I visited a toy company that supplies two supermarket chains. It wants a six-legged dancing toy robot for children from three years up. Stood on a hard floor and switched on, it steps, twists at the waist, swings its arms, plays songs and lights up its face, chest and underside. There is no remote control and no steering.

They need 200,000 a year. The chains review the range every year and then ask for fresh colours, so the colours must change without new tools. The character is drawn: a round helmet with lit eyes and mouth, a crest, winged ears, clawed hands, and hearts on crest, ears and chest.

- Size: 200 mm high at most. While dancing it stays within 160 mm wide and 170 mm deep.
- Mass: 420 g at most, with cells.
- Supply: 4.5 V from AA cells (IEC R6), for two hours of play. An adult changes them with a screwdriver, and the screw must not get lost.
- Dance: waist and arms swing at least 15° each way. Each leg steps at least once a second. The robot creeps at 10 mm/s or more.
- Handling: 20 N sideways at a foot, 50 N down on the head, a 70 N pull on an arm or ear, and 0.34 N m twisting the body on its legs. Children will hold the legs or arms while it runs, and it must carry on afterwards.

Our shop is a usual toy factory: toolroom, moulding, decorating, assembly and packing. Around us are suppliers for castings, sheet and wire parts, turned and headed parts, springs, rubber, textiles, circuit boards, motors and other bought parts.

The designer's answer:

**Six legs from one shaft**

The robot must never fall while it steps, so I let three legs stand while the other three lift. The standing feet lie about 60 mm from the middle, and the sides of their triangle pass 30 mm from it. That is a fair base for a body 180 mm high.

Separate motors for legs, waist and arms would be simple to control. But a small 130-size motor draws 0.3 A, and lamps and sound bring the total to 0.5 A. Three such motors, each at its rated current, make that 1.1 A, and 2 Ah of cell then lasts 1.8 hours. One motor gives about four hours on paper, so one motor does everything.

Six cranks round the hub would each need a gear, a bearing and timing at assembly. Instead, two nylon discs with three-lobed tracks lie face to face on an upright shaft, and the inner ends of all six leg levers ride between them. The cam's shape times the legs. The track rises and falls 1.6 mm from its middle height at a radius of 8.8 mm, and the linkage turns that into about 6 mm at the foot.

Each leg hangs on an upper link of 20.5 mm and a lower lever of 26.5 mm. To creep, the foot must also move along the floor. Upright hip axes would give a true stride, but they add a joint and a drive to each leg, and nobody asks for steering. So the lower lever slides 1.2 mm each way on its pin, pushed by a roller in a groove round the cam track. The foot then moves about 8.5 mm along its own radius. In each tripod one foot points fore and aft, and two count half: (8.5 + 4.25 + 4.25) / 3 = 5.7 mm a step, or 11 mm a cycle. The side feet have to skate, so the feet are smooth acetal.

**Gearing for a dance**

The motor turns at 9,000 rpm. An 8:28 stage and three of 10:30 give 94.5:1, so a cross shaft turns at 95 rpm. Cranks of 4.3 mm on its ends rock levers 12.5 mm below the shoulders: asin(4.3/12.5) = 20° each way. A 10:30 crown stage drives the upright shaft at 32 rpm, which with three lobes gives each leg 1.6 steps a second. A 16:16 pair turns a crank of 4.1 mm, 12.1 mm from the waist axis. Its pin runs in a slot of the hub and twists the torso by 20° each way.

The motor's rated 1 N mm becomes 1 × 94.5 × 0.87⁴ = 54 N mm at the cross shaft, and 141 N mm at the cams. Lifting the body takes 3.6 N × 2.9 mm × 3 = 31 N mm at the steepest point. With friction I estimate 70.

A detent clutch under the crown gear slips at 140 N mm. With the legs held, the motor so works near its rated torque and not at its stall of 4 N mm. Each arm has its own sprung detent, set for 80 N mm. The cross pinion is zinc, because it takes the clutch's full torque on a 2 mm hexagon. The other gears are acetal or nylon, and run greased.

The three gear shafts stand in two mouldings that never match exactly. One shaft locates the cover, one clocks it in a slot, and the other may lean in drafted seats.

**Where the cells go**

Three AA cells side by side need a bay 44 mm high. Gearbox, speaker and board already fill the torso, and a bay under them would bring the height to 224 mm. The head is 90 mm wide and otherwise nearly empty, so the cells lie across its back, and the face lamp sits on the front of their box. Upright ribs above and below the box are meant to carry it in a drop, which is still to be tested. The price is a high centre of mass, and the tipping angle isn't worked out yet.

**A body that closes round its drive**

A front and a back shell would cut through both shoulder bearings and both ear seats. I part the body left and right instead. Each shell then has a whole bearing, and together they trap face, board, speaker, switch and battery box. The screws enter from the right. The waist rim closes under the hub's deck, so the torso can turn but not lift off.

At 200,000 a year the plastic pieces are injection moulded, with walls of about 1.5 mm and draft of 0.6 to 1°. Each coloured cover is its own moulding in ABS, so a new scheme needs only new granulate. Lenses are clear polystyrene, and the diffuser behind the face is opal. The leg levers are acetal, since they slide. The hub's twelve pivot holes point six ways. Slides for all of them would crowd the tool, so they are drilled in an indexing jig. The leg pins are headed steel with a knurl, pressed into the cheeks.

**Wires and assembly**

The floor light's lead has a plug at each end; every other lead is soldered to its unit on the bench and ends in a plug. No two plugs on the main board are alike. Only the four wires of the floor light cross the waist. They pass a fork on the gearbox, make a slack loop and go down a sleeve in the hub's deck. A 0.75 A resettable fuse is to guard the cells, but isn't drawn on the board yet.

The gearbox is built first and stood on the hub with the shaft and upper cam. The left shell takes the drive and the electrics, and the right one closes it. Then the links are pinned to the hub and the legs to the links. The lower cam, ring and floor light close the underside. To open the body later, the glued chest bezel has to be prised off, because it lies over the seam.

**What a child does to it**

- *Foot, 20 N.* Pushed inward, the foot's edge moves up to 4.7 times as far as the roller, so the roller's pin sees about 95 N. At the mouth of its seat in the acetal lever that is 95/(2.3 × 3.5) × 5.1 = 60 MPa, against a yield of about 65. That leaves little to spare, and the press fit adds a stress of its own, so the seat needs a thicker pin or more length before release, and then a test.
- *Head, 50 N.* Pressed in the middle, each standing foot takes 18 N, and its lever presses the cam with 18 × 5.9/3.2 = 33 N. The ring's spokes carry that to its screws: 33 × 15.6 / 17.6 = 29 MPa, which ABS bears. Between two steps the clutch may slip, and the body then sinks about 3 mm until all six feet stand.
- *Arm, 70 N.* The shoulder screw has 5.2 mm of full thread: 70/(π × 2.3 × 5.2) = 1.9 MPa.
- *Ear, 70 N.* Pulled 10 mm above its screw, the ear pries, and the screw takes 116 N, or 3.4 MPa in its thread. At a wing's tip, 40 mm out, that becomes 254 N and 7.5 MPa.
- *Waist, 0.34 N m.* The nylon crank pin takes at most 340/8 = 43 N, 2.1 mm from its root: 43 × 2.1/2.65 = 34 MPa, which it bears. Where the clutch gives way, lugs on the hub stop the twist with 340/32.6 = 10 N.

**Against the brief**

- Height: 180 mm, met. Dancing, hands and feet sweep about 140 × 150 mm, met.
- Mass: about 360 g with cells, by estimate, against 420 g; to be summed piece by piece.
- 4.5 V from AA cells: met. Two hours of play: to be tested, since cells give less at 0.5 A than on paper.
- Screwdriver and captive screw: met, with a retaining washer behind the door.
- Waist and arms: 20° each way, met. Steps: 1.6 a second at 9,000 rpm, met; whether tired cells still give the 5,700 rpm needed is to be tested.
- Creep: 18 mm/s on paper. The skating feet will lose some of it, and the robot will wander; to be tested.
- Waist twist: met. Head pressed in its middle and arm pulled straight out at the shoulder: met by the sums above. A foot pushed inward: not met until its roller pin's seat is strengthened as above, and then to be tested. A foot pushed across its leg, a press at the head's edge and a pull at the hand are to be worked out and tested.
- Ear: its screw holds by the sum above; its seat in the shell and the wing's root are to be worked out and tested, and so is the bond of the glued hearts.
- Held legs or arms: they click round. The slip torques and the life of the small gear teeth are to be tested.
- New colours without new tools: met.
- Songs and lights: speaker, face lamp and chest lamp are drawn; the controller and the three floor lamps have still to be added.
- From three years up: pinching at the legs, sound and heat are to be tested to EN 71-1 and EN IEC 62115.
- 200,000 a year: moulding, heading, stamping and casting suit it, with the hub's drilling as the only machining on a moulding. Mould cavities and the time for 2.4 million pivot holes must be worked out.

design.py (build123d, millimetres) builds the pieces and their assembly, and ends with product, the parts list, where each made piece names the folder of its shop programs. Its other words: bodies: what moves as one, the first standing still; joins: how the copies of a body hold; joints: a tree, each at 0 in the pose drawn; holds_by: the pair that keeps a setting, or hand, or load; loops: pins that close a linkage; couples: gears, screws, belts and cables; followers: pushed along until they touch; cables: drawn only; order: each copy with the way it comes from, and how far; show: about six seconds of the product at work; along: threaded on before the wire is fixed; pushed: stays until it is moved on; yearly: how many are made in a year; spec: the ratings, loads, sizes and flows of such a product; drives: what moves each axis; tools: tool points with their payload; balances: it walks, flies, swims or balances. Part 1 of 3:

FILE: design.py
"""Six-legged dancing toy robot. One 130 motor walks it on two tripods of legs, twists the waist and swings the arms."""

import math
from bisect import bisect
from functools import cache
from itertools import accumulate, pairwise

from build123d import *


# Moulding and screws
WALL = 1.5
RIB = 1.25
DRAFT, FINE_DRAFT = 1, 0.6
PLAY = 0.1  # a side, between moulded pieces
LEAD_IN = 0.4
PILOT, SCREW_HOLE, HEAD_HOLE = 1.8, 2.5, 4.8  # for 2.3 mm tapping screws
BOSS, WELL = 4.4, 7.2  # outside of a pilot boss and of a screw's well
SCREWS = {6.5: ["Leg", "Arm"], 8: ["Lens", "Ring", "Clutch", "Body", "Head", "Ear", "Door"], 10: ["Crest"], 18: ["Gearbox", "Shoulder"]}  # by length

# Head: rows of (y, half width, bottom, top) about its middle, which leans forward
HEAD_Z, HEAD_LEAN, HEAD_FULL = 136, 4, 2.35
HEAD_ROWS = [(-38.2, 34, -22.9, 22.9), (-37.5, 36.4, -24.8, 24.8), (-36, 38.7, -26.5, 26.5), (-33, 39.9, -27.6, 27.6),
             (-27, 41.4, -30.1, 30.1), (-17, 43.7, -34, 34.4), (-5, 45, -36.6, 37.4), (6, 44.4, -37, 38.1), (18, 41.2, -34.6, 35.4),
             (28, 35.2, -29, 29.4), (36, 25, -20.5, 20.5), (40.5, 14, -11.5, 11.5), (42, 4, -3.3, 3.3)]
HOOD_ROWS = [(-29.6, 22.6, 149, 178.6), (-20, 22.4, 151, 179.8), (-10, 20.6, 154, 180), (0, 16.6, 158, 178.6), (9, 10.5, 162, 175.8), (16, 4.5, 165, 172)]
PANEL_X, PANEL_Y, PANEL_FRONT, PANEL_DEPTH = 25.5, 5.5, -24, 0.45  # engraved lines on the crown
FACE_A, FACE_B, FACE_FULL = 33.2, 22.1, 2.3  # half axes of the face window
FACE_Y, FACE_R, FACE_LIP, FACE_T, FACE_FLANGE = -38.5, 300, 2, 1.2, 1
FACE_RIBS_Z, FACE_WEB = (-8, 8), 2  # ribs behind its ends, webs behind its top and bottom
EYE_X, EYE_Z, EYE_R, EYE_RING, EYE_BRIDGE = 14.4, 3.2, 7, 1.5, 1.3
PUPILS = [(-1.6, 1.1, 3.2), (2.4, -1.6, 2)]  # outward, up, diameter
LASHES = [[(3.2, 5.2), (5.6, 6.2), (7.2, 8.8, 0.35), (7.3, 6), (5.4, 3.2)], [(5.6, 3.3), (8.2, 3.6), (10.8, 6, 0.35), (9.4, 2.6), (6.2, 1.2)]]
MOUTH = [(-3.2, -8.7, 0.3), (0, -10.2, 3), (3.2, -8.7, 0.3), (2.4, -14, 5), (0, -17, 1.6), (-2.4, -14, 5)]

# Crest: rows about its middle, which leans back, and half of its shield outline from tip to top
CREST_Y, CREST_Z, CREST_LEAN = -37, 163, -6
CREST_SWEEP = 2  # its front falls back from the seam for draft
CREST_ROWS = [(-6.2, 14, -12.4, 10.4), (-5.6, 16.6, -14.6, 12.4), (-3.8, 19.2, -16.6, 14.4), (-1, 21.4, -17.3, 15.3), (3.5, 23, -17.3, 16), (10, 23.3, -17, 16.7)]
CREST_OUTLINE = [(0, 0), (0.33, 0.1), (0.63, 0.24), (0.87, 0.42), (1, 0.61), (0.92, 0.79), (0.66, 0.915), (0.33, 0.977), (0, 1)]
CREST_SCREW = (-34.4, 166)
CREST_HEART_W, CREST_HEART_H, CREST_HEART_Z, CREST_HEART_T = 22.6, 19.4, -0.4, 2.8
CREST_TAB_W, CREST_TAB_H, CREST_TAB_Z = 6, 2, -3

# Ears
EAR_Y, EAR_Z, EAR_R, EAR_SEAT_X, EAR_X, EAR_EDGE_R = 1.5, 141, 15.4, 38.6, 53.4, 5
EAR_KEY, EAR_KEY_D, EAR_RIB = (-6, -6), 2.6, 4.5  # a cross of ribs stiffens the ear and its seat
EAR_HEART_W, EAR_HEART_H, EAR_HEART_Z, EAR_HEART_T, EAR_HEART_SUNK = 18.5, 18.5, -0.5, 3.5, 0.8
EAR_PEG_D, EAR_PEGS = 2, [(-4.4, 3), (4.4, 3)]
WING_X = 45.5
FEATHERS = [(4, [(5, 9), (16, 18, 14), (22.5, 27.8, 3), (31, 26.6, 5), (35.5, 16, 14), (30, 6, 8), (5, 0)]),
            (3.5, [(6, -6), (6, 4), (32.5, 14, 3.5), (36.4, 6, 6), (32, -3.5, 7), (23, -8, 6)]),
            (3, [(4, -10), (4, -3), (29, -1, 3), (29.5, -10, 5), (21, -14.8, 5)])]  # thickness, outline from the ear's middle

# Torso and waist rim
RIM_R, RIM_Z, RIM_TOP = 37, 62, 72.2
TORSO_ARC = [(33, 72.3), (34.4, 91), (33.4, 106)]  # radius and height at foot, belly and neck
TORSO_TOP = (26, 116)
LEDGE_SLOPE = 0.11  # draft under the rim
CHEST_W, CHEST_H, CHEST_Z, BEZEL_T = 37, 31.4, 89.7, 2.3
LENS_W, LENS_H, LENS_Z, LENS_RIM, FACET = 31, 24.6, 90.2, 0.9, 2.6
BEZEL_LUG_X, BEZEL_LUG_Y, BEZEL_LUG_Z, BEZEL_LUG = 17.2, -28, 94.1, (1.2, 2.6)  # two lugs place the bezel in the window
CHEST_WINDOW = [(-2, 80.5), (3, 80.8), (16.4, 91.5), (16.4, 97), (13, 100.3), (-2, 100.8)]  # x, z
BODY_SCREWS = [(-27.6, 76.6), (17, 77), (17, 103)]  # y, z
HEAD_SCREW, HEAD_SCREW_X = (12.6, 165), -4.5  # behind the crown
NECK_RIBS_Y, NECK_RIB_X, NECK_RIB_H = (-6, 0, 6), 30, 22  # they brace the head on the shoulders
SEAM_PEGS = [(-18, 177), (0, 175.4), (-31, 104)]

# Arms: sizes along the forearm count from the shoulder's axis
SHOULDER_Z, SHOULDER_BOSS_D, SHOULDER_BOSS_X = 100, 20.6, 37.7
ARM_X, DRUM_R, DRUM_IN, DRUM_OUT, CAP_R, CAP_H = 44, 10.8, 6, 4.5, 5.6, 1.3
FOREARM_DROP, FOREARM_PITCH, ELBOW_AT, ELBOW_R = 10.5, 6, 14, 6.2
FOREARM = [(6.1, 15.5), (8.2, 22), (11.4, 29.5), (13.2, 37), (13.4, 42), (12.5, 46.5)]  # radius, length
CUFF_GROOVES = (28.5, 32, 35.5)
ARM_SCREW_AT, ARM_PEG = 25, (7.9, 2)
HAND_R, HAND_FLANGE_R, HAND_FLAT, HAND_SUNK, HAND_DISC = 10.7, 11.6, 11, 3, 2.6
PALM_R, PALM_H, PRONG_CIRCLE = 6.8, 8, 7.7
PRONG = [(0, 1), (2.8, 1), (2.65, 8, 0.5), (2.15, 8.1), (2.1, 11.5, 3), (1.2, 14, 1.1), (0, 14)]
MIDDLE_PRONG = [(0, 7), (3.7, 7), (3.55, 12.5, 5), (1.9, 16, 1.8), (0, 16)]

# Legs, in their own frame: x outward, z along the leg, from the foot. Rows: z, half width at the back and at the edge, x of edge and front
LEG_COUNT, LEG_FIRST = 6, -90
LEG_SIDE = [(0, -9), (30, -9), (30, 70), (5, 70), (5, 54.2, 0.6), (-4.2, 54.2, 4), (-4.2, 12, 20)]  # the open back, from the side
LEG_ROWS = [(2.6, 7.1, 6, 4.1, 6.8), (5, 8.1, 6.7, 6.3, 9.2), (9.6, 9.3, 7.8, 9.5, 12), (17, 10.6, 8.9, 12.8, 15), (26, 11.4, 9.7, 14.8, 17.3),
            (37, 11.9, 10.3, 15.6, 18.3), (46, 12, 10.6, 14.5, 18.1), (51, 11.9, 10.7, 11.3, 16.6), (54, 11.3, 10.2, 7.6, 14.3),
            (56.4, 9.2, 8, 5.4, 11.4), (58, 4.6, 3.6, 4.6, 7.4)]
LEG_GROOVE_Z, LEG_GROOVE_W, LEG_GROOVE_DEPTH, LEG_NICK = 18, 1.5, 0.55, 1.8
SHIELD = [(0, 25.2), (1.7, 25.2), (6.1, 33.4), (6.1, 46.4), (0, 46.9)]  # half outline: y, z
SHIELD_RIM, SHIELD_H = 1.4, 0.85
CHEVRONS_Z, CHEVRON_HALF, CHEVRON_RISE = (4.6, 8.9), 5, 4.6
LEG_SCREW_Z, LEG_PEG_Z, CARRIER_X = 28, 40, 10.4
FOOT_X, FOOT_D, SOLE_R, SOLE_Z, FOOT_NECK, FOOT_H, FOOT_PEG, FOOT_PEG_Z = 1.2, 11.2, 9, -0.4, 6.4, 8.1, 3.4, 2.8
FOOT_COLLAR, FOOT_COLLAR_Z = 8, 4.5  # the leg shell traps it
# The carrier inside the shell, from the side
CARRIER_SIDE = [(-1.6, FOOT_H), (5, FOOT_H), (CARRIER_X, 20), (CARRIER_X, 44), (6.2, 47), (6.2, 53.2, 3), (-0.4, 53.2, 3), (-3.2, 40, 4), (-3.2, 36, 3), (-1.6, 31)]

# Leg linkage: radius and height of the pivots on the hub, and their mates in the leg's frame
HIP, FULCRUM, KNEE, ANKLE = (27.5, 53.6), (22, 40.3), (3, 50), (0, 39)
UPPER_LINK, LOWER_LINK = 20.5, 26.5
TAIL, STRIDE, SLOT_SLOPE = 13.2, 1.2, -18  # the lower link slides so far each way, and the foot 4.2 mm; the slope of its slot keeps the foot level
STRIDE_PIN_AT, STRIDE_PAD, STRIDE_PIN_SEAT = 8.6, 2, 2.24
STRIDE_PIN_D, STRIDE_PIN_LENGTH, STRIDE_PIN_HEAD = 2.5, 6.3, (3.1, 0.5)
STRIDE_PIN_TIP, STRIDE_PIN_CONE = 2.3, 0.2  # the tip is stepped down, so that its fine knurl passes through the roller
ROLLER_D, ROLLER_BORE, ROLLER_LENGTH, ROLLER_TAPER, ROLLER_TOUCH = 3.8, 2.56, 2.3, 7, 0.6  # it touches the groove so far from its wide end
TAIL_ROWS = [(3, 3.8, 2.4), (STRIDE_PIN_AT, 3.4, 2.25), (10.8, 1.9, 1.65), (12.4, 1.6, 1.55)]  # from the fulcrum: half width and height
HIP_UP, HIP_DOWN = 4, -14.2
LINK_W, LINK_H, BALL_D, LINK_WINDOW, LOWER_WINDOW, WINDOW_W = 10, 5.6, 4, (11.5, 16.5), (16, 23), 5.4
CHEEK_IN, CHEEK_OUT, EYE_RADIUS = 5.2, 7.1, 2.8
HUB_CHEEK, HUB_CHEEK_T, HUB_CHEEK_Z, HUB_PIN_Y = 6.5, 2.2, 37, 7.8  # middle and thickness at its lower end
PIN_D, PIN_LENGTH, PIN_HEAD, PIN_HEAD_H = 1.98, 15.4, 3.2, 0.7
PIN_SEAT, PIN_MOUTH, PIN_BEARING, PIN_KNURL = 1.95, 2.6, 2.14, 2  # both cheeks grip the pin, and its knurl bites in one; it is loose in the link

# Hub, leg cam, lower ring and floor light
SKIRT_R, SKIRT_Z, DECK_R, DECK_Z, THRUST_Z = 31.5, 57, 33.7, 64.3, 67
JOURNAL_D, JOURNAL, OUTPUT_FOOT = 7, 4.4, 61
CAM_LOBES, CAM_TRACK, CAM_PLATE, CAM_WEB, CAM_PLAY = 3, 3.2, 5.8, 2, 0.15
CAM_RIM_R, CAM_LAND, CAM_GROOVE, CAM_BACK = 17.9, 2.85, 6.6, 8.1  # depths from the middle plane
CAM_DOG_W, CAM_DOG_H = 1.6, 1.5  # one for each lobe, so that the cams close only crest to trough
WAIST_LUG, WAIST_OVERRUN = 4, 2  # the stops of the waist: width, and degrees beyond its swing
POST_COUNT, POST_R, POST_FIRST, POST_BLOCK_Z, BRACE_R = 3, 20.7, -60, 43.5, 23.8
RING_R, RING_Z, RING_TOP, SOCKET_TOP = 18.6, 22.3, 28.6, 31.2
SPOKE_T, SPOKE_Z = 2.5, 24.6
FLOOR_BOARD_D, FLOOR_BOARD_Z, FLOOR_LENS_Z, FLOOR_LED_R = 22, 23.6, 18, 7
FLOOR_BOARD_T, LENS_FLOOR = 1, 1.8
FLOOR_WIRE_HOLE, SLEEVE_Z, SLEEVE_LENGTH = (20, 0, 3.5), 32.5, 36  # x, y, diameter

# Drive, module 0.5: 8:28 and three times 10:30 to the cross shaft (95 rpm), a 10:30 crown stage to the main shaft; 16:16 of module 0.75 to the waist
MODULE, WAIST_MODULE, BACKLASH, SHIFT, CENTRE_PLAY = 0.5, 0.75, 0.03, 0.3, 0.04
MOTOR_TEETH, FIRST_TEETH, PINION_TEETH, WHEEL_TEETH, WAIST_TEETH = 8, 28, 10, 30, 16
MOTOR_RPM, MOTOR_NMM, MOTOR_STALL_NMM, STAGE_YIELD = 9000, 1, 4, 0.87
MOTOR_Z, CROSS_Z, FIRST_GEAR_WAY, THIRD_GEAR_WAY = 101, 87.5, 220, 243.5
MOTOR_D, MOTOR_FLAT, MOTOR_LENGTH, MOTOR_TAB_Y, MOTOR_NOSE = 20.1, 15.1, 25, 7, 6.15  # 130 size
GEAR_X, GEAR_STEP, GEAR_FACE, CROSS_FACE, GEAR_SHAFT_X, GEAR_SHAFT_D = -12.4, 2.4, 2, 2.6, -10.4, 2
SHAFT_SEAT, SHAFT_SLOT, SHAFT_MOUTH = 2.02, 2.22, 0.3  # the gear shafts' seats in the cover: width, length of the slotted one, lead-in
CROSS_HEX, CROSS_HALF, MAIN_HEX, HUB_D, HEX_PLAY = 2, 25.3, 3, 4, 0.05
BOX_Y, BOX_TOP, BOX_HALF, COVER_X, COVER_R = (-20.8, 12.1), 110.4, 10.9, -23.9, 9.7
BOX_SCREWS = [(-15.8, 104.5), (9, 75.3), (-17.6, 75.1)]
WAIST_GEAR_Z, WAIST_FACE, WAIST_THROW, WAIST_DISC, WAIST_JOURNAL, CRANK_PIN = 68.9, 3.6, 4.1, 11.4, 2.2, 3
# Gears, cams and clutch run greased. The clutch slips at 140 N mm, twice what walking takes: the crown's teeth then bear 40 MPa at most, the waist's 29
CLUTCH_POST, CLUTCH_NECK, CLUTCH_KEYS, CLUTCH_KEY_R, CLUTCH_KEY_W = 5.2, 4.8, 3, 3.9, 1.6
DOG_Z, DOG_R, DOG_RIDGES = 78.2, 5.6, (4, 5.4)
DETENTS, DETENT_H, DETENT_FOOT = 6, 0.55, 1.5
SPRING_D, SPRING_WIRE, SPRING_FREE, WASHER_T = 10.2, 0.9, 9, 0.5
CROWN_Z, CROWN_HUB, CROWN_WEB_Z, CROWN_IN, CROWN_OUT, CROWN_PAD = 79.8, 12.6, 81.3, 7.2, 8.75, 5
ARM_THROW, ARM_CRANK_TURN, CRANK_X = 4.3, -55, 24.2  # the right crank stands so far from its lowest place
LEVER_X, LEVER_T, LEVER_EYE_R, LEVER_CUP, LEVER_BORE = 26.5, 2, 7.2, 8.9, 6.6
# An arm that is held or forced clicks round on its lever, at 80 N mm
ARM_JOURNAL, ARM_CLICKS, LEVER_RIDGES = 11.6, 12, (4.3, 5.6)
ARM_SPRING_X, ARM_SPRING, ARM_SPRING_D, ARM_SPRING_WIRE, ARM_SPRING_FREE = 29, 5.5, 6, 0.6, 9.2

# Battery box, its door, and the electrics
DOOR_Y, DOOR_Z, DOOR_SCREW_Y, DOOR_SCREW_Z, DOOR_TAB_Y, DOOR_TAB_W = 19, 114.5, 22.9, 165, 24, 8
CELL_LENGTH, CELL_D, CELL_PITCH, CELL_Y = 50.3, 14.3, 14.7, 12.6  # IEC R6
CONTACT_X, CONTACT_T, CONTACT_W, DIMPLE_D, DIMPLE_H = 27.4, 0.4, 10, 3, 0.7
CONTACT_TAIL, CONTACT_HOLE, TAIL_HOLE_Y = 5.5, 1.5, -3.8
CELL_SPRING_D, CELL_SPRING_WIRE, CELL_SPRING_FREE = 5.5, 0.5, 6.5
BOX_RIBS_Z, FACE_LED_Y = (-8, 8), -1  # from so far back the lamp's 120 degrees cover eyes and mouth
BOX_SEAT_X, BOX_SEAT_H = 24.5, 6  # an upright rib under and over each end of the box carries the cells
BOARD_Y, BOARD_Z, BOARD_W, BOARD_H, BOARD_T, BOARD_TAB, BOARD_TAB_H = -23, 92, 30, 22, 1.6, 1.5, 11
BOARD_HEAD_W, BOARD_HEAD, SOCKETS_Z = 44, (19, 28), 115.5  # its head stands above the gearbox, with the sockets on its back
CHEST_LED, LED_PITCH = (-5, 0), 2.54
SPEAKER_D, SPEAKER_Y, SPEAKER_Z, SPEAKER_RIM, GRILLE = 27, 26.5, 95, 2.6, [(-7, 6), (-3.5, 9), (0, 10), (3.5, 9), (7, 6)]
SWITCH_Y, SWITCH_Z, SWITCH_W, SWITCH_H, SWITCH_DEPTH, KNOB, KNOB_H, KNOB_TRAVEL = 30.6, 77, 12.7, 6.7, 6.4, 3, 5, 2.2  # SS-12D10 G5
SPEAKER_PADS, SWITCH_PINS, SWITCH_PIN_H = [(-9.6, -3.5), (9.6, -3.5)], (-4.7, 0, 4.7), 2.8
WIRE_D, LAMP_WIRE_D, LED_HOLE = 0.9, 0.7, 0.9  # 28 and 30 AWG
JST = {"PH": (2, 3.9, 4.5, 6, 8, 0.75), "ZH": (1.5, 3, 3.5, 4.5, 6, 0.73)}  # pitch, length beyond the end pins, depth, height, height with the plug, hole
LEADS = {"Switch": ("PH", 3, -16), "Speaker": ("ZH", 2, -8.7), "Battery": ("PH", 4, -0.4), "Motor": ("PH", 2, 8.6), "Floor": ("ZH", 4, 16.4)}
FLOOR_SOCKET_R, WIRE_CLIP = 6, (-16, 88)


def polar(length, angle):
    return Vector(length * math.cos(math.radians(angle)), length * math.sin(math.radians(angle)))


def slope(angle):
    return math.tan(math.radians(angle))


def along_x(x, y=0, z=0, way=1):
    return Plane((x, y, z), x_dir=(0, way, 0), z_dir=(way, 0, 0))


def along_y(y, x=0, z=0, way=1):
    return Plane((x, y, z), x_dir=(-way, 0, 0), z_dir=(0, way, 0))


def along_z(z, x=0, y=0, way=1):
    return Plane((x, y, z), x_dir=(1, 0, 0), z_dir=(0, 0, way))


def outline(corners):
    """A face through corners (x, y), or (x, y, radius) where a corner is rounded."""
    spots, runs = [Vector(c[:2]) for c in corners], []
    for k, corner in enumerate(corners):
        here = spots[k]
        back, on = (spots[k - 1] - here).normalized(), (spots[(k + 1) % len(spots)] - here).normalized()
        if len(corner) == 2 or not corner[2]:
            runs.append([here])
            continue
        half = math.acos(back.dot(on)) / 2
        leg = min(corner[2] / math.tan(half), 0.49 * (spots[k - 1] - here).length * (1 + (len(corners[k - 1]) == 2)),
                  0.49 * (spots[(k + 1) % len(spots)] - here).length * (1 + (len(corners[(k + 1) % len(spots)]) == 2)))
        runs.append([here + back * leg, here + (back + on).normalized() * leg * (1 - math.sin(half)) / math.cos(half), here + on * leg])
    edges = [Edge.make_three_point_arc(*run) for run in runs if len(run) == 3]
    edges += [Edge.make_line(a[-1], b[0]) for a, b in pairwise(runs + runs[:1])]
    face = Face(Wire(edges))
    return face if face.normal_at().Z > 0 else -face


def rectangle(w, h, r=0):
    return outline([(-w / 2, -h / 2, r), (w / 2, -h / 2, r), (w / 2, h / 2, r), (-w / 2, h / 2, r)])


def hexagon(flats):
    return outline([tuple(polar(flats / math.sqrt(3), 60 * k))[:2] for k in range(6)])


def oval_point(angle, full):
    """A point of the unit oval; full is 2 for an ellipse, and more for a squarer shape."""
    way = polar(1, angle)
    return way / (abs(way.X) ** full + abs(way.Y) ** full) ** (1 / full)


def oval(a, b, full=FACE_FULL):
    spots = [oval_point(180 + 15 * k, full) for k in range(24)]
    return Face(Wire([Edge.make_spline([(a * p.X, b * p.Y) for p in spots], periodic=True)]))


def heart(w, h, lobe=0.305):
    r = lobe * w
    middle = Vector(w / 2 - r, h / 2 - r)
    cleft, cheek = Vector(0, middle.Y + math.sqrt(r * r - middle.X ** 2)), middle + polar(r, -15)
    half = [Edge.make_three_point_arc(cleft, middle + polar(r, 50), cheek), Edge.make_tangent_arc(cheek, polar(1, -105), (0, -h / 2))]
    face = Face(Wire(half + [e.mirror(Plane.YZ) for e in half]))
    return face if face.normal_at().Z > 0 else -face


def turned(profile, at=Plane.XY):
    """The solid of revolution about the normal of at, from corners (radius, height)."""
    face = profile if isinstance(profile, Face) else outline(profile)
    return at * Solid.revolve(Plane.XZ * face, 360, Axis.Z)


def prism(at, face, length, draft=0):
    """The face drawn out from at; a positive draft makes it narrower on the way."""
    if draft:
        return at * Solid.extrude_taper(face, (0, 0, length), draft)
    return at * Solid.extrude(face, (0, 0, length))


def peg(at, d, length, draft=FINE_DRAFT):
    if not draft:
        return Solid.make_cylinder(d / 2, length, at)
    return Solid.make_cone(d / 2, d / 2 - length * slope(draft), length, at)


def bar(at, w, h, length, draft=FINE_DRAFT, r=0):
    less = 2 * length * slope(draft)
    ends = [rectangle(w, h, r), Pos(0, 0, length) * rectangle(w - less, h - less, r and r - less / 2)]
    return at * Solid.make_loft([f.outer_wire() for f in ends], ruled=True)


def box(x0, x1, y0, y1, z0, z1):
    return Solid.make_box(x1 - x0, y1 - y0, z1 - z0, Plane((x0, y0, z0)))


def well(at, floor, depth):
    """The room of a sunk screw that enters the other piece at the origin of at: its hole through floor, and its head's bore."""
    mouth = HEAD_HOLE / 2 + depth * slope(FINE_DRAFT)
    return turned([(0, -1), (SCREW_HOLE / 2, -1), (SCREW_HOLE / 2, floor), (HEAD_HOLE / 2, floor), (mouth, depth), (0, depth)], at)


def pilot(at, depth):
    """A blind hole for a tapping screw, with a lead-in."""
    return turned([(0, -0.2), (PILOT / 2 + 0.45, -0.2), (PILOT / 2 + 0.04, 0.3), (PILOT / 2 + 0.04 - depth * slope(FINE_DRAFT), depth), (0, depth)], at)


def lead_in(at, w, h, r=0):
    """The flared mouth of a slot that opens at the origin of at, toward its normal."""
    return bar(at.offset(-LEAD_IN / slope(30)), w, h, LEAD_IN / slope(30) + 0.1, -30, r)


def hex_mouth(at, flats):
    """The same for a hexagonal bore."""
    return at * Solid.make_loft([Pos(0, 0, z) * hexagon(flats + more).outer_wire() for z, more in ((-LEAD_IN - 0.1, -0.1), (0.1, LEAD_IN + 0.1))], ruled=True)


def spaced(rows, count):
    """count rows at even steps, on curves that pass through the given ones and never overshoot."""
    steps = [math.hypot(b[0] - a[0], max(abs(v - u) for u, v in zip(a[1:], b[1:]))) for a, b in pairwise(rows)]
    rates = [[(v - u) / h for u, v in zip(a, b)] for (a, b), h in zip(pairwise(rows), steps)]
    leans = [rates[0], *([2 * p * q / (p + q) if p * q > 0 else 0 for p, q in zip(a, b)] for a, b in pairwise(rates)), rates[-1]]
    run, out = [0, *accumulate(steps)], []
    for i in range(count):
        s = run[-1] * i / (count - 1)
        k = min(bisect(run, s), len(steps)) - 1
        t, h = (s - run[k]) / steps[k], steps[k]
        out.append([(1 - t) ** 2 * ((1 + 2 * t) * a + t * h * p) + t * t * ((3 - 2 * t) * b + (t - 1) * h * q)
                    for a, b, p, q in zip(rows[k], rows[k + 1], leans[k], leans[k + 1])])
    return out


def inside(rows, wall, first, last, count, ways):
    """Rows that lie wall inside the given ones, from first to last; ways says which way each size shrinks."""
    if not wall:
        return spaced(rows, count)
    fine, out = spaced(rows, 400), []
    for at in [first, *(r[0] for r in fine[::10] if first + 0.2 < r[0] < last - 0.1), last]:
        near = [(r, math.sqrt(wall * wall - (r[0] - at) ** 2)) for r in fine if abs(r[0] - at) < wall]
        out.append([at, *(way * min(way * r[i] - d for r, d in near) for i, way in enumerate(ways, 1))])
    return spaced(out, count)


def half_body(rows, shape, wall=0, front=0, count=30, sweep=DRAFT):
    """The left half of a body lofted along y through rows (y, half width, bottom, top), or the room that a wall leaves in it.
    shape is half its section, in shares of width and height. It reaches a little past the seam, and sweeps back from it for draft."""
    past, wires = 0.2 + wall / 4, []
    for y, half, low, high in inside(rows, wall, rows[0][0] + (front or wall), rows[-1][0] - wall, count, (1, -1, 1)):
        spots = [Vector(x := u * (half + past) - past, y + x * slope(sweep), low + v * (high - low)) for u, v in shape]
        wires.append(Wire([Edge.make_spline(spots, parameters=list(range(len(spots)))), Edge.make_line(spots[-1], spots[0])]))
    return Solid.make_loft(wires)


def pillow(face, height, rows=((0, 1), (0.4, 0.985), (0.72, 0.91), (0.93, 0.74), (1, 0.5))):
    """A domed button on the face, from shares of its height and size."""
    return Solid.make_loft([Pos(0, 0, height * up) * face.outer_wire().scale(s, about=(0, 0, 0)) for up, s in rows])


def other_hand(part):
    with BuildPart() as other:
        add(part)
        mirror(about=Plane.YZ, mode=Mode.REPLACE)
    return other.part


def hull(spots, r):
    """The face that wraps circles of radius r about spots, which run anticlockwise."""
    ways = [(Vector(b) - Vector(a)).normalized().rotate(Axis.Z, -90) * r for a, b in pairwise([*spots, spots[0]])]
    edges = []
    for k, spot in enumerate(map(Vector, spots)):
        edges.append(Edge.make_three_point_arc(spot + ways[k - 1], spot + (ways[k - 1] + ways[k]).normalized() * r, spot + ways[k]))
        edges.append(Edge.make_line(spot + ways[k], Vector(spots[(k + 1) % len(spots)]) + ways[k]))
    return Face(Wire(edges))


def gear(teeth, shift=0, turn=0, module=MODULE):
    """An involute wheel's face, with a tooth at the angle turn. The motor's pinion has its tips cut back, which would be pointed."""
    pitch = module * teeth / 2
    base, root, tip = pitch * math.cos(math.radians(20)), pitch - module * (1.25 - shift), pitch + module * (1 + shift - 0.1 * (teeth == MOTOR_TEETH))
    unrolled = lambda r: math.degrees(math.tan(a := math.acos(min(base / r, 1))) - a)
    half = lambda r: math.degrees(math.pi / 2 + 2 * shift * slope(20) - BACKLASH / module) / teeth + unrolled(pitch) - unrolled(r)
    radii, edges = [start := max(base, root), (start + tip) / 2, tip], []
    for k in range(teeth):
        at = turn + 360 * k / teeth
        up, down = ([polar(r, at + side * half(r)) for r in radii] for side in (-1, 1))
        edges += [Edge.make_three_point_arc(*up), Edge.make_line(up[2], down[2]), Edge.make_three_point_arc(*down)]
        feet = polar(root, at - half(root)), polar(root, at + half(root))
        edges.append(Edge.make_line(feet[1], feet[0].rotate(Axis.Z, 360 / teeth)))
        if base > root:
            edges += [Edge.make_line(feet[0], up[0]), Edge.make_line(down[0], feet[1])]
    face = Face(Wire(edges))
    return face if face.normal_at().Z > 0 else -face


def detent(inner, outer, grow=0):
    """One ridge of a clutch, along x, with flanks of 45 degrees."""
    foot, h = DETENT_FOOT / 2 + grow, DETENT_H + grow
    return prism(along_x(inner - grow), outline([(-foot, -0.2), (foot, -0.2), (foot, 0), (foot - h, h), (h - foot, h), (-foot, 0)]), outer - inner + 2 * grow)


def heading(way):
    return math.degrees(math.atan2(way.Y, way.X))


def meeting(a, from_a, b, from_b):
    """The point at those distances from a and b, on the left of the way from a to b."""
    gap = (b - a).length
    return a + polar(from_a, heading(b - a) + math.degrees(math.acos((from_a ** 2 + gap ** 2 - from_b ** 2) / (2 * from_a * gap))))


def meshed(turn, teeth, mate_teeth, way):
    """The angle of a tooth of the mate, which lies that way from a wheel with a tooth at turn."""
    return way + 180 + (180 + (way - turn) * teeth) / mate_teeth


def leg_place(knee, ankle):
    lean = heading(ankle - knee) - heading(Vector(ANKLE) - Vector(KNEE))
    foot = knee - Vector(KNEE).rotate(Axis.Z, lean)
    return Pos(foot.X, 0, foot.Y) * Rot(0, -lean, 0)


def stance(hip):
    """For that angle of the upper link, at the middle of the stride: where the leg stands, and the angle of the lower link."""
    knee = Vector(HIP) + polar(UPPER_LINK, hip)
    ankle = meeting(knee, math.dist(KNEE, ANKLE), Vector(FULCRUM), LOWER_LINK)
    return leg_place(knee, ankle), heading(ankle - Vector(FULCRUM))


def on_lever(spot, lift, out):
    """Where that spot of the lower link stands when the cam has lifted its ball by lift, and slid it out along its slot."""
    slid = polar(out, SLOT_SLOPE)
    tail = Vector(TAIL, 0) - slid
    return Vector(FULCRUM) + (slid + spot).rotate(Axis.Z, math.degrees(math.asin((FULCRUM[1] - CAM_Z - lift) / tail.length)) - heading(tail))


def step_angles(phase):
    """The angles of hip and knee at that phase of a step: the cam lifts by its cosine and strides by its sine."""
    ankle = on_lever((LOWER_LINK, 0), polar(CAM_RISE, phase).X, polar(STRIDE, phase).Y)
    knee = meeting(Vector(HIP), UPPER_LINK, ankle, math.dist(KNEE, ANKLE))
    return (hip := heading(knee - Vector(HIP))), -leg_place(knee, ankle).orientation.Y - hip


# ---- Sizes that follow from the others

LEG_STEP = 360 / LEG_COUNT
LINK_SLOT = 2 * STRIDE + 0.4
BALL_LOW, BALL_HIGH = (FULCRUM[1] - polar(TAIL, stance(hip)[1]).Y for hip in (HIP_UP, HIP_DOWN))
CAM_Z, CAM_RISE, CAM_R = (BALL_HIGH + BALL_LOW) / 2, (BALL_HIGH - BALL_LOW) / 2, FULCRUM[0] - TAIL
POSTS = [polar(POST_R, POST_FIRST + 360 * k / POST_COUNT) for k in range(POST_COUNT)]
STAGE = MODULE * (PINION_TEETH + WHEEL_TEETH) / 2 + CENTRE_PLAY
STAGES = [(FIRST_TEETH, MOTOR_TEETH)] + [(WHEEL_TEETH, PINION_TEETH)] * 3
MOTOR_AT, CROSS_AT = Vector(0, MOTOR_Z), Vector(0, CROSS_Z)  # y, z
FIRST_AT = MOTOR_AT + polar(MODULE * (MOTOR_TEETH + FIRST_TEETH) / 2 + CENTRE_PLAY, FIRST_GEAR_WAY)
THIRD_AT = CROSS_AT + polar(STAGE, THIRD_GEAR_WAY)
SECOND_AT = meeting(THIRD_AT, STAGE, FIRST_AT, STAGE)
GEARS_AT = [FIRST_AT, SECOND_AT, THIRD_AT]
WAIST_Y, WAIST_TOP = -(WAIST_MODULE * WAIST_TEETH + PLAY), WAIST_GEAR_Z + WAIST_FACE
WAIST_TEETH_Z = WAIST_GEAR_Z - 0.2  # so that the disc under them clears the output wheel
BOX_Z, BOX_IN = THRUST_Z + 0.05, BOX_HALF - WALL
CROWN_TOP = CROWN_WEB_Z + WALL
CLUTCH_TOP = CROWN_TOP + 0.05
MAIN_SHAFT_Z = CAM_Z - CAM_PLATE - JOURNAL, WAIST_TOP
LEVER_REACH = SHOULDER_Z - CROSS_Z
SWING = math.degrees(math.asin(ARM_THROW / LEVER_REACH))
TWIST = math.degrees(math.asin(WAIST_THROW / -WAIST_Y))
BAY_H = 3 * CELL_PITCH + 0.2
BAY_Z, BAY_FLOOR, BAY_RIM, BAY_HALF = DOOR_Z + BAY_H / 2, CELL_Y - CELL_D / 2 - 0.05, DOOR_Y - WALL - 0.35, CONTACT_X + CONTACT_T + 0.05
CELL_SPRING = 2 * CONTACT_X - DIMPLE_H - CELL_LENGTH
CONTACT_H, DIMPLE_Y = BAY_RIM - BAY_FLOOR - 0.1, CELL_Y - BAY_FLOOR
END_CONTACT, BRIDGE_CONTACT = (CONTACT_W, [0], TAIL_HOLE_Y, CONTACT_TAIL), (CONTACT_W + CELL_PITCH, [-CELL_PITCH / 2, CELL_PITCH / 2], DIMPLE_Y, 0)  # width, dimples, hole, tail
FACE_SEAT_Y = HEAD_ROWS[0][0] + FACE_LIP + 0.7
DIFFUSER_Y = FACE_SEAT_Y + FACE_T + 0.05
SOLE_TOP = LEG_ROWS[0][0] - 0.05
HEAD_AT = Pos(0, 0, HEAD_Z) * Rot(HEAD_LEAN, 0, 0)
CREST_AT = Pos(0, CREST_Y, CREST_Z) * Rot(CREST_LEAN, 0, 0)
FOREARM_AT = Rot(-FOREARM_PITCH, 0, 0) * along_y(0, z=-FOREARM_DROP, way=-1).location
CUFF_AT = FOREARM_AT * Pos(0, 0, FOREARM[-1][1])
PAST_SEAM = box(-90, 0, -90, 90, 0, 200)


# ---- The outer bodies that shells and covers are cut from

def helmet_point(angle, full=HEAD_FULL):
    """A point of the helmet's half section, which leans away from the seam."""
    p = oval_point(angle, full)
    return p.X, 0.5 + 0.5 * p.Y * (1 - 0.03 * p.X * (1 - p.X))


@cache
def head_body(wall=0):
    return HEAD_AT * half_body(HEAD_ROWS, [helmet_point(a) for a in range(-90, 91, 15)], wall, FACE_LIP * wall / WALL, 40)


@cache
def hood_body(wall=0):
    return half_body(HOOD_ROWS, [helmet_point(a, 2) for a in range(-90, 91, 15)], wall, count=10)


@cache
def crest_body(wall=0):
    return CREST_AT * half_body(CREST_ROWS, CREST_OUTLINE, wall, count=16, sweep=CREST_SWEEP)


def belly(out=0):
    """The torso's barrel, grown by out."""
    foot, middle, neck = ((r + out, z) for r, z in TORSO_ARC)
    return turned(Face(Wire([Edge.make_three_point_arc(foot, middle, neck), *Wire.make_polygon([neck, (0, neck[1]), (0, foot[1]), foot], close=False).edges()])))


@cache
def torso_body(wall=0):
    """Torso and waist rim; their ledges slope, for draft."""
    rim, foot, middle, neck, top = RIM_R - wall, *((r - wall, z) for r, z in TORSO_ARC), (TORSO_TOP[0] - wall / 2, TORSO_TOP[1] - wall)
    foot, low, high, edge = (foot[0], foot[1] - wall), RIM_Z + wall, RIM_TOP - wall - 0.5, 1.2 - wall / 2
    lip = SKIRT_R + 0.3
    ledge = outline([(0, low), (lip - 1, low - LEDGE_SLOPE), (rim, low + (rim - lip) * LEDGE_SLOPE, edge), (rim, high, edge), foot, (0, foot[1])])
    barrel = Edge.make_three_point_arc(foot, middle, neck)
    edges = [e for e in ledge.edges() if e.center().X > 0.1 and abs(e.center().Y - foot[1]) > 1e-6]
    edges += [barrel, Edge.make_tangent_arc(neck, barrel % 1, top), *Wire.make_polygon([top, (0, top[1] + 3), (0, low)], close=False).edges()]
    return Rot(0, 0, 180) * turned(Face(Wire(edges)))


def head_point(y, x=None, angle=None):
    """The point of the crown at y that lies x from the seam, or at that angle of the section."""
    _, half, low, high = min(spaced(HEAD_ROWS, 600), key=lambda r: abs(r[0] - y))
    if angle is None:
        angle = min((a / 4 for a in range(361)), key=lambda a: abs(helmet_point(a)[0] * half - x))
    u, v = helmet_point(angle)
    return Vector(u * half, y + u * half * slope(DRAFT), low + v * (high - low))


def panel_lines():
    """Two engraved lines on the crown: a step along the head, and a vee across it down to the ear."""
    d = PANEL_DEPTH
    along = [head_point(PANEL_FRONT + (PANEL_Y - PANEL_FRONT) * k / 6, PANEL_X) for k in range(7)]
    step = [Wire.make_polygon([p + (0, 0, -d), p + (6 * d, 0, -1.2 * d), p + (-0.3 * d, 0, 2 * d)]) for p in along]
    across = [(head_point(PANEL_Y, angle=a), polar(d, a)) for a in range(36, 77, 8)]
    vee = [Wire.make_polygon([p - (n.X, 0, n.Y), p + (n.X, 2 * d, n.Y), p + (n.X, -2 * d, n.Y)]) for p, n in across]
    return [HEAD_AT * Solid.make_loft(wires) for wires in (step, vee)]


def leg_body(wall=0, deeper=0):
    """The leg shell's outer body: flat sides and a rounded front. With wall, the room in it, open at the back."""
    rows, wires = inside(LEG_ROWS, wall, LEG_ROWS[0][0] + wall, LEG_ROWS[-1][0] - wall, 24, (1, 1, 1, 1)), []
    for z, back, edge, edge_x, front in rows:
        x = LEG_SIDE[-1][0] - 1 - wall
        edge_x = min(edge_x + wall * 0.2, front - 0.5)
        corners = [(edge_x, edge, z), (x, back, z), (x, -back, z), (edge_x, -edge, z)]
        wires.append(Wire([*Wire.make_polygon(corners, close=False).edges(), Edge.make_three_point_arc(corners[3], (front, 0, z), corners[0])]))
    return Pos(-deeper, 0, 0) * Solid.make_loft(wires)


def arm_bodies(wall=0):
    """Shoulder drum, upper arm and forearm; with wall, the rooms in them."""
    r, half = DRUM_R - wall, DRUM_OUT - wall
    drum = [(0, wall - DRUM_IN), (r - 0.2, wall - DRUM_IN, 0.9 - wall / 3), (r, 0), (r - 0.2, half, 3.4 - wall)]
    drum += [(0, half)] if wall else [(CAP_R + 0.4, half), (CAP_R, half - 0.3), (CAP_R - 0.5, half + CAP_H * 0.7, 2), (0, half + CAP_H)]
    spots = [(radius - wall * 1.07, length) for radius, length in FOREARM]
    elbow, end, ball = FOREARM_AT * Pos(0, 0, ELBOW_AT), spots[-1], ELBOW_R - wall
    if wall:
        spots[-2:] = [end := (spots[-2][0], FOREARM[-1][1] - HAND_SUNK - 1.6)]
    side = Edge.make_spline(spots)
    back = Edge.make_three_point_arc((0, ELBOW_AT - ball), tuple(polar(ball, -45) + (0, ELBOW_AT)), spots[0])
    forearm = Face(Wire([back, side, *Wire.make_polygon([end, (0, end[1] + 1.5), (0, ELBOW_AT - ball)], close=False).edges()]))
    upper = Plane((0, 0, 0), x_dir=elbow.position.cross(Vector(1, 0, 0)), z_dir=elbow.position)
    return [turned(drum, along_x(0)), FOREARM_AT * Rot(0, 0, 90) * turned(forearm),
            turned([(0, 5), (half - 0.9, 5), (ball - 0.4, 12, 3), (ball - 0.4, elbow.position.length), (0, elbow.position.length)], upper)]


def door_corner(wall=0):
    """The quarter of the head's back that is left to the battery door."""
    size = 70
    return bar(along_x(-2, DOOR_Y - wall + size / 2, DOOR_Z - wall + size / 2), size, size, 50, -FINE_DRAFT)


def shell_rib(x, y0, y1, z, frame=Location()):
    """A level rib from x out to the shell's wall."""
    return frame * bar(along_x(x, (y0 + y1) / 2, z), y1 - y0, RIB, 46 - x, -FINE_DRAFT)


def ear_ribs(at, reach):
    """A cross of ribs round the ear's screw, standing on at."""
    return [bar(at, w, h, EAR_RIB + 0.3, DRAFT) for w, h in ((2 * reach, WALL), (WALL, 2 * reach))]


def shell_windows():
    """The openings along the seam: chest, battery bay, grille and switch."""
    notch = bar(along_x(0, -36, BEZEL_LUG_Z), 20, BEZEL_LUG[1] + 0.55, BEZEL_LUG_X + BEZEL_LUG[0] / 2 + PLAY)
    return [prism(along_y(-26, way=-1), outline(CHEST_WINDOW), 40) + notch,
            bar(along_x(-1, DOOR_Y - 0.5, BAY_Z + 0.3), 4, BAY_H + 0.4, CONTACT_X + 0.7),
            *(bar(along_x(-1, 35, SPEAKER_Z + z), 12, 1.6, half + 1) for z, half in GRILLE),
            bar(along_x(-1, 35, SWITCH_Z), 8.4, KNOB + 0.4, (KNOB + KNOB_TRAVEL) / 2 + 1.2)]


def face_opening():
    return HEAD_AT * prism(along_y(HEAD_ROWS[0][0] + FACE_LIP + 1, way=-1), oval(FACE_A, FACE_B), 6)


def door_notches():
    """For the boss of the door's screw, and for its hook."""
    return [peg(along_y(DOOR_Y - 2, 0, DOOR_SCREW_Z), BOSS + 0.3, 3, 0), bar(along_x(-1, DOOR_TAB_Y + WALL / 2, DOOR_Z - 1), WALL + 0.4, 4, DOOR_TAB_W / 2 + 1.2)]


def waist_opening():
    return peg(along_z(RIM_Z + 3, way=-1), 2 * SKIRT_R + 0.6, 3.2, 0)

# ---- Body

@cache
def body_half():
    """What both shells share, on the left side: helmet, hood, torso and rim, with seats for all that they trap."""
    ear = along_x(EAR_SEAT_X, EAR_Y, EAR_Z)
    with BuildPart() as room:
        add(head_body(WALL))
        add(door_corner(WALL), mode=Mode.SUBTRACT)
        add([hood_body(WALL), torso_body(WALL) - door_corner(WALL), peg(along_x(20, 0, SHOULDER_Z), SHOULDER_BOSS_D - 2 * WALL + 0.6, SHOULDER_BOSS_X - WALL - 20, DRAFT)])
        add(peg(ear.offset(-WALL), 2 * (EAR_R + WALL), 12, -DRAFT), mode=Mode.SUBTRACT)
    with BuildPart() as torso_ribs:
        board_rib, speaker_rib, switch_rib = (BOARD_TAB_H + RIB) / 2 + 0.2, SPEAKER_D / 2 - 5, (SWITCH_H + RIB) / 2 + 0.15
        add([shell_rib(BOARD_W / 2 - 1.6, BOARD_Y - BOARD_T - 1.4, BOARD_Y + 1.3, BOARD_Z + z) for z in (-board_rib, board_rib)])
        add([shell_rib(7.5, SPEAKER_Y - SPEAKER_RIM - 1.3, 36, SPEAKER_Z + z) for z in (-speaker_rib, speaker_rib)])
        add([shell_rib(0.5, SWITCH_Y - SWITCH_DEPTH + 2.2, 36, SWITCH_Z + z) for z in (-switch_rib, switch_rib)])
        add(shell_rib(SWITCH_W / 2 - 0.9, SWITCH_Y - SWITCH_DEPTH - 1.4, 36, SWITCH_Z))
        add([bar(along_x(BOARD_W / 2 + PLAY, BOARD_Y - BOARD_T / 2, BOARD_Z, -1), BOARD_T + 2 * PLAY, BOARD_H, 3, 0),
             peg(along_y(SPEAKER_Y + PLAY, 0, SPEAKER_Z, -1), SPEAKER_D + 2 * PLAY, SPEAKER_RIM + 2 * PLAY, 0),
             bar(along_x(SWITCH_W / 2 + PLAY, SWITCH_Y - SWITCH_DEPTH / 2, SWITCH_Z, -1), SWITCH_DEPTH + 2 * PLAY, 3, 3, 0),
             lead_in(along_x(BOARD_W / 2 - 1.6, BOARD_Y - BOARD_T / 2, BOARD_Z, -1), BOARD_T + 2 * PLAY, BOARD_H),
             lead_in(along_x(7.5, SPEAKER_Y - SPEAKER_RIM / 2, SPEAKER_Z, -1), SPEAKER_RIM + 2 * PLAY, SPEAKER_D - 6),
             lead_in(along_x(SWITCH_W / 2 - 0.9, SWITCH_Y - SWITCH_DEPTH / 2, SWITCH_Z, -1), SWITCH_DEPTH + 2 * PLAY, 3),
             lead_in(along_x(0.5, SWITCH_Y, SWITCH_Z, -1), 16, SWITCH_H + 0.2)], mode=Mode.SUBTRACT)
        add(torso_body(WALL / 2), mode=Mode.INTERSECT)
    with BuildPart() as head_ribs:
        face_back = DIFFUSER_Y + FACE_T + PLAY
        add([shell_rib(FACE_A - 3.5, face_back, face_back + 4, z, HEAD_AT) for z in FACE_RIBS_Z])
        add([HEAD_AT * bar(along_x(-1, face_back + RIB / 2 + 0.22, side * (FACE_B - FACE_WEB + 6)), RIB, 12, FACE_A, -FINE_DRAFT) for side in (1, -1)])
        add([shell_rib(BAY_HALF - 2, BAY_FLOOR - WALL - 2.2, DOOR_Y - 0.9, BAY_Z + z) for z in BOX_RIBS_Z])
        add([box(20, BAY_HALF + WALL + 0.25, BAY_FLOOR - WALL - PLAY, DOOR_Y, DOOR_Z, DOOR_Z + BAY_H),
             lead_in(along_x(BAY_HALF - 2, BAY_FLOOR - WALL - PLAY + 2, BAY_Z, -1), 4, BAY_H / 2)], mode=Mode.SUBTRACT)
        add(head_body(WALL / 2) - peg(ear.offset(-WALL / 2), 2 * EAR_R + WALL, 12, 0), mode=Mode.INTERSECT)
    with BuildPart() as neck_ribs:
        add([bar(along_x(NECK_RIB_X, y, SHOULDER_Z + NECK_RIB_H / 2), RIB, NECK_RIB_H, 15, -FINE_DRAFT) for y in NECK_RIBS_Y])
        add(head_body(WALL / 2) + peg(along_x(20, 0, SHOULDER_Z), SHOULDER_BOSS_D - WALL, SHOULDER_BOSS_X - WALL / 2 - 20, 0), mode=Mode.INTERSECT)
    with BuildPart() as box_seats:
        between = BAY_H + 2 * WALL + PLAY
        add([bar(along_x(BOX_SEAT_X, NECK_RIBS_Y[-1], BAY_Z + side * (between + BOX_SEAT_H) / 2), RIB, BOX_SEAT_H, 15, -FINE_DRAFT) for side in (1, -1)])
        add(lead_in(along_x(BOX_SEAT_X, NECK_RIBS_Y[-1], BAY_Z, -1), 4, between - PLAY), mode=Mode.SUBTRACT)
        add(head_body(WALL / 2) + torso_body(WALL / 2), mode=Mode.INTERSECT)
    with BuildPart() as half:
        add(head_body())
        add([hood_body(), torso_body(), turned([(0, 20), (SHOULDER_BOSS_D / 2 + 0.3, 20), (SHOULDER_BOSS_D / 2, SHOULDER_BOSS_X, 0.5), (0, SHOULDER_BOSS_X)], along_x(0, 0, SHOULDER_Z))])
        add([door_corner(), peg(ear, 2 * EAR_R, 12, -DRAFT), *panel_lines()], mode=Mode.SUBTRACT)
        add(room.part, mode=Mode.SUBTRACT)
        add([face_opening(), waist_opening(), *shell_windows(), *door_notches()], mode=Mode.SUBTRACT)
        # Ribs, the shoulder's bearing, the keeper over the hub's deck, whose ends stop the waist, and the tongue that carries the crest
        keeper, stop = DECK_Z + WALL + 0.45, (polar(DECK_R, TWIST + WAIST_OVERRUN) + polar(WAIST_LUG / 2, TWIST + WAIST_OVERRUN + 90)).Y
        add([*torso_ribs.solids(), *head_ribs.solids(), *neck_ribs.solids(), *box_seats.solids(),
             peg(along_x(SHOULDER_BOSS_X - 0.7, 0, SHOULDER_Z, -1), ARM_JOURNAL + 3, SHOULDER_BOSS_X - LEVER_X - LEVER_T - 1, DRAFT),
             Rot(0, 0, 180) * turned([(DECK_R - 1.6, keeper), (RIM_R - 1, keeper - 0.4), (RIM_R - 1, keeper + 1.4), (DECK_R - 1.6, keeper + 1)]) & box(stop, 50, -50, 50, 0, 99),
             prism(along_x(-1, *CREST_SCREW), outline([(-2.8, -2.8, 2.7), (5.4, -2.8), (5.4, 2.8), (-2.8, 2.8, 2.7)]), 1 + WALL)])
        behind_ear = along_x(EAR_SEAT_X - WALL + 0.3, EAR_Y, EAR_Z, -1)
        add([*ear_ribs(behind_ear, EAR_R + 1), peg(behind_ear, WELL + 0.4, EAR_RIB + 0.3, DRAFT)])
        add([peg(behind_ear.offset(0.3), HEAD_HOLE + 0.2, EAR_RIB + 1, -DRAFT), peg(along_x(ARM_X - DRUM_IN, 0, SHOULDER_Z, -1), ARM_JOURNAL + 0.25, 11, DRAFT), peg(along_x(-2, *CREST_SCREW), SCREW_HOLE, 4, 0),
             peg(ear.offset(-2), SCREW_HOLE, 3, 0), peg(along_x(EAR_SEAT_X - 2, EAR_Y + EAR_KEY[0], EAR_Z + EAR_KEY[1]), EAR_KEY_D + 2 * PLAY, 3, 0), PAST_SEAM], mode=Mode.SUBTRACT)
    return half.part


def seam_bosses():
    """Posts at the seam for its locating pegs."""
    rooms = [hood_body(WALL / 2), hood_body(WALL / 2), torso_body(WALL / 2)]
    return [peg(along_x(0, y, z), 4.3, 22, -FINE_DRAFT) & room for (y, z), room in zip(SEAM_PEGS, rooms)]


def screw_seat_x(y):
    """Where a body screw enters its boss: at the seam in front, beyond the gearbox's ears at the back."""
    return BOX_HALF if y > 0 else 0


def make_left_shell():
    crown = along_x(HEAD_SCREW_X, *HEAD_SCREW)
    with BuildPart() as shell:
        add(body_half())
        add([peg(along_x(screw_seat_x(y), y, z), BOSS - 0.4, 30, -FINE_DRAFT) & torso_body(WALL / 2) for y, z in BODY_SCREWS] + seam_bosses())
        add(peg(crown, BOSS, 36, -FINE_DRAFT) & (head_body(WALL / 2) + PAST_SEAM))
        add([pilot(crown, 11), *(pilot(along_x(screw_seat_x(y), y, z), 11) for y, z in BODY_SCREWS), *(peg(along_x(-0.1, y, z), 2.26, 3.4) for y, z in SEAM_PEGS)], mode=Mode.SUBTRACT)
    return shell.part


def make_right_shell():
    seats, crown = [along_x(BOX_IN if y > 0 else 0, y, z, -1) for y, z in BODY_SCREWS], along_x(-HEAD_SCREW_X, *HEAD_SCREW)
    with BuildPart() as shell:
        add(body_half())
        add([*seam_bosses(), peg(crown, WELL, 30, -FINE_DRAFT) & head_body(WALL / 2)])
        add(well(crown, WALL, 30), mode=Mode.SUBTRACT)
        mirror(about=Plane.YZ, mode=Mode.REPLACE)
        add([peg(at, WELL, 45, -FINE_DRAFT) & torso_body(WALL / 2) for at in seats] + [turned([(0, -1), (1, -1), (0.98, 2.3), (0.7, 2.6), (0, 2.6)], along_x(0, y, z)) for y, z in SEAM_PEGS])
        add([well(at, WALL, 45) for at in seats], mode=Mode.SUBTRACT)
    return shell.part


def face_dish(wall, back):
    """The face's dished oval, wall inside its front, and cut off at back."""
    ball = Rot(0, 0, 90) * Solid.make_sphere(FACE_R - wall, Plane((FACE_Y + FACE_R, 0, 0)))
    return prism(along_y(back, way=-1), oval(FACE_A - 0.15 - wall, FACE_B - 0.15 - wall), 8) & ball


def face_windows():
    with BuildSketch() as eye:
        Circle(EYE_R)
        Circle(EYE_R - EYE_RING, mode=Mode.SUBTRACT)
        Rectangle(3 * EYE_R, EYE_BRIDGE, mode=Mode.SUBTRACT)
        add([outline(lash) for lash in LASHES])
        for x, y, d in PUPILS:
            with Locations((x, y)):
                Circle(d / 2)
    with BuildSketch() as windows:
        with Locations((EYE_X, EYE_Z)):
            add(eye.sketch)
        mirror(about=Plane.YZ)
        add(outline(MOUTH))
    return windows.sketch


def make_face_plate():
    with BuildPart() as plate:
        add(face_dish(0, FACE_SEAT_Y + 0.5))
        extrude(along_y(FACE_SEAT_Y) * oval(FACE_A + FACE_FLANGE, FACE_B + FACE_FLANGE), FACE_T)
        add(face_dish(FACE_T, FACE_SEAT_Y + 2), mode=Mode.SUBTRACT)
        extrude(along_y(FACE_SEAT_Y, way=-1) * face_windows(), 5, dir=(0, -1, 0), mode=Mode.SUBTRACT)
    return plate.part


def make_face_diffuser():
    with BuildPart() as diffuser:
        add(face_dish(FACE_T + 0.15, DIFFUSER_Y + 0.55))
        extrude(along_y(DIFFUSER_Y) * oval(FACE_A + FACE_FLANGE, FACE_B + FACE_FLANGE), FACE_T)
        add(face_dish(2 * FACE_T + 0.15, DIFFUSER_Y + 2), mode=Mode.SUBTRACT)
    return diffuser.part


def crest_slot(grow=0):
    return CREST_AT * bar(along_y(CREST_ROWS[0][0] + 2.6, z=CREST_TAB_Z, way=-1), CREST_TAB_W + grow, CREST_TAB_H + grow, 3, 0)


def crest_trims():
    """Where the crest meets helmet and hood, and the slot for its heart."""
    return [Pos(0.1, -0.3, 0.1) * head_body(), Pos(0, HOOD_ROWS[0][0] - PLAY) * Rot(0, 0, DRAFT) * box(-5, 40, 0, 20, 130, 190), crest_slot(0.1)]


def crest_vee():
    """The shallow vee of the crest's front, in its own frame."""
    front, half = CREST_ROWS[0][0] - 0.03, 30
    return prism(along_z(-half), outline([(0, front), (half, front + half * slope(CREST_SWEEP)), (half, 0), (-half, 0), (-half, front + half * slope(CREST_SWEEP))]), 2 * half)


@cache
def crest_half():
    """The left half of the crest, trimmed to hood and helmet."""
    with BuildPart() as half:
        add(crest_body())
        add(crest_body(WALL), mode=Mode.SUBTRACT)
        for trim in [*crest_trims(), PAST_SEAM]:
            add(trim, mode=Mode.SUBTRACT)
    return half.part


def make_left_crest():
    seat = along_x(WALL, *CREST_SCREW)
    with BuildPart() as crest:
        add(crest_half())
        add(peg(seat, BOSS - 0.4, 25, -FINE_DRAFT) & crest_body(WALL / 2))
        add(pilot(seat, 9), mode=Mode.SUBTRACT)
    return crest.part


def make_right_crest():
    seat = along_x(WALL, *CREST_SCREW)
    with BuildPart() as crest:
        add(crest_half())
        add(peg(seat, WELL, 25, -FINE_DRAFT) & crest_body(WALL / 2))
        add(well(seat, WALL, 25), mode=Mode.SUBTRACT)
    return other_hand(crest.part)


def make_crest_heart():
    with BuildPart() as button:
        add(along_y(CREST_ROWS[0][0] + 0.42, z=CREST_HEART_Z, way=-1) * pillow(heart(CREST_HEART_W, CREST_HEART_H), CREST_HEART_T))
        add(crest_vee(), mode=Mode.SUBTRACT)
        add(CREST_AT.inverse() * crest_slot())
    return button.part


def make_left_ear():
    """About the ear's axis, which is x."""
    r, face = EAR_R - 0.15, along_x(EAR_X - EAR_HEART_SUNK, 0, EAR_HEART_Z)
    with BuildPart() as ear:
        for thick, corners in FEATHERS:
            with BuildPart() as feather:
                extrude(along_x(WING_X) * outline(corners), thick, taper=3)
                fillet([e for e in feather.edges().group_by(Axis.X)[-1] if e.center().Y > 9], 2.2)
        add(turned([(0, EAR_SEAT_X), (r, EAR_SEAT_X), (r + 0.1, WING_X), (r - 0.1, EAR_X, EAR_EDGE_R), (0, EAR_X)], along_x(0)))
        under = EAR_X - EAR_HEART_SUNK - 1.3
        add(turned([(BOSS / 2 - 0.1, EAR_SEAT_X), (r - WALL, EAR_SEAT_X), (r - WALL - 0.25, under, EAR_EDGE_R - 2), (BOSS / 2 + 0.05, under)], along_x(0)), mode=Mode.SUBTRACT)
        add([peg(along_x(EAR_SEAT_X, *EAR_KEY), EAR_KEY_D + 0.6, under - EAR_SEAT_X + 0.3, -FINE_DRAFT), peg(along_x(EAR_SEAT_X, *EAR_KEY, -1), EAR_KEY_D, 2),
             *ear_ribs(along_x(under + 0.3, way=-1), r - WALL + 0.2)])
        extrude(face * heart(EAR_HEART_W + 0.4, EAR_HEART_H + 0.4), 2, mode=Mode.SUBTRACT)
        add([pilot(along_x(EAR_SEAT_X), 12), *(peg(along_x(under - 1, y, z), EAR_PEG_D + 2 * PLAY, 3, 0) for y, z in EAR_PEGS)], mode=Mode.SUBTRACT)
    return ear.part


def make_right_ear():
    return other_hand(make_left_ear())


def make_ear_heart():
    with BuildPart() as button:
        add(pillow(heart(EAR_HEART_W, EAR_HEART_H), EAR_HEART_T, ((0, 1), (0.35, 0.98), (0.65, 0.87), (0.9, 0.62), (1, 0.32))))
        extrude(Pos(0, 0, EAR_HEART_T - 0.9) * rectangle(1.6, 9.5, 0.75), 2, mode=Mode.SUBTRACT)
        add([peg(along_z(0, x, y - EAR_HEART_Z, -1), EAR_PEG_D, 2.4) for x, y in EAR_PEGS])
    return button.part


def chest_heart(w, h, z, draft=FINE_DRAFT):
    """A heart that stands out from the chest, and narrows by draft."""
    at, less = along_y(-27, z=z, way=-1), 24 * slope(draft)
    return at * Solid.make_loft([heart(w + less / 3, h + less / 3).outer_wire(), Pos(0, 0, 12) * heart(w - less * 2 / 3, h - less * 2 / 3).outer_wire()], ruled=True)


def make_chest_bezel():
    with BuildPart() as bezel:
        add(chest_heart(CHEST_W, CHEST_H, CHEST_Z))
        add(belly(BEZEL_T), mode=Mode.INTERSECT)
        add(chest_heart(LENS_W, LENS_H, LENS_Z), mode=Mode.SUBTRACT)
        fillet(min(bezel.faces().filter_by(GeomType.REVOLUTION), key=lambda f: f.center().Y).outer_wire().edges(), 0.8)
        add([belly(0.08), chest_heart(LENS_W + 2 * LENS_RIM, LENS_H + 2 * LENS_RIM, LENS_Z) & belly(1.25)], mode=Mode.SUBTRACT)
        add([bar(along_y(BEZEL_LUG_Y - 3, x, BEZEL_LUG_Z), *BEZEL_LUG, 3, DRAFT) for x in (-BEZEL_LUG_X, BEZEL_LUG_X)])
    return bezel.part
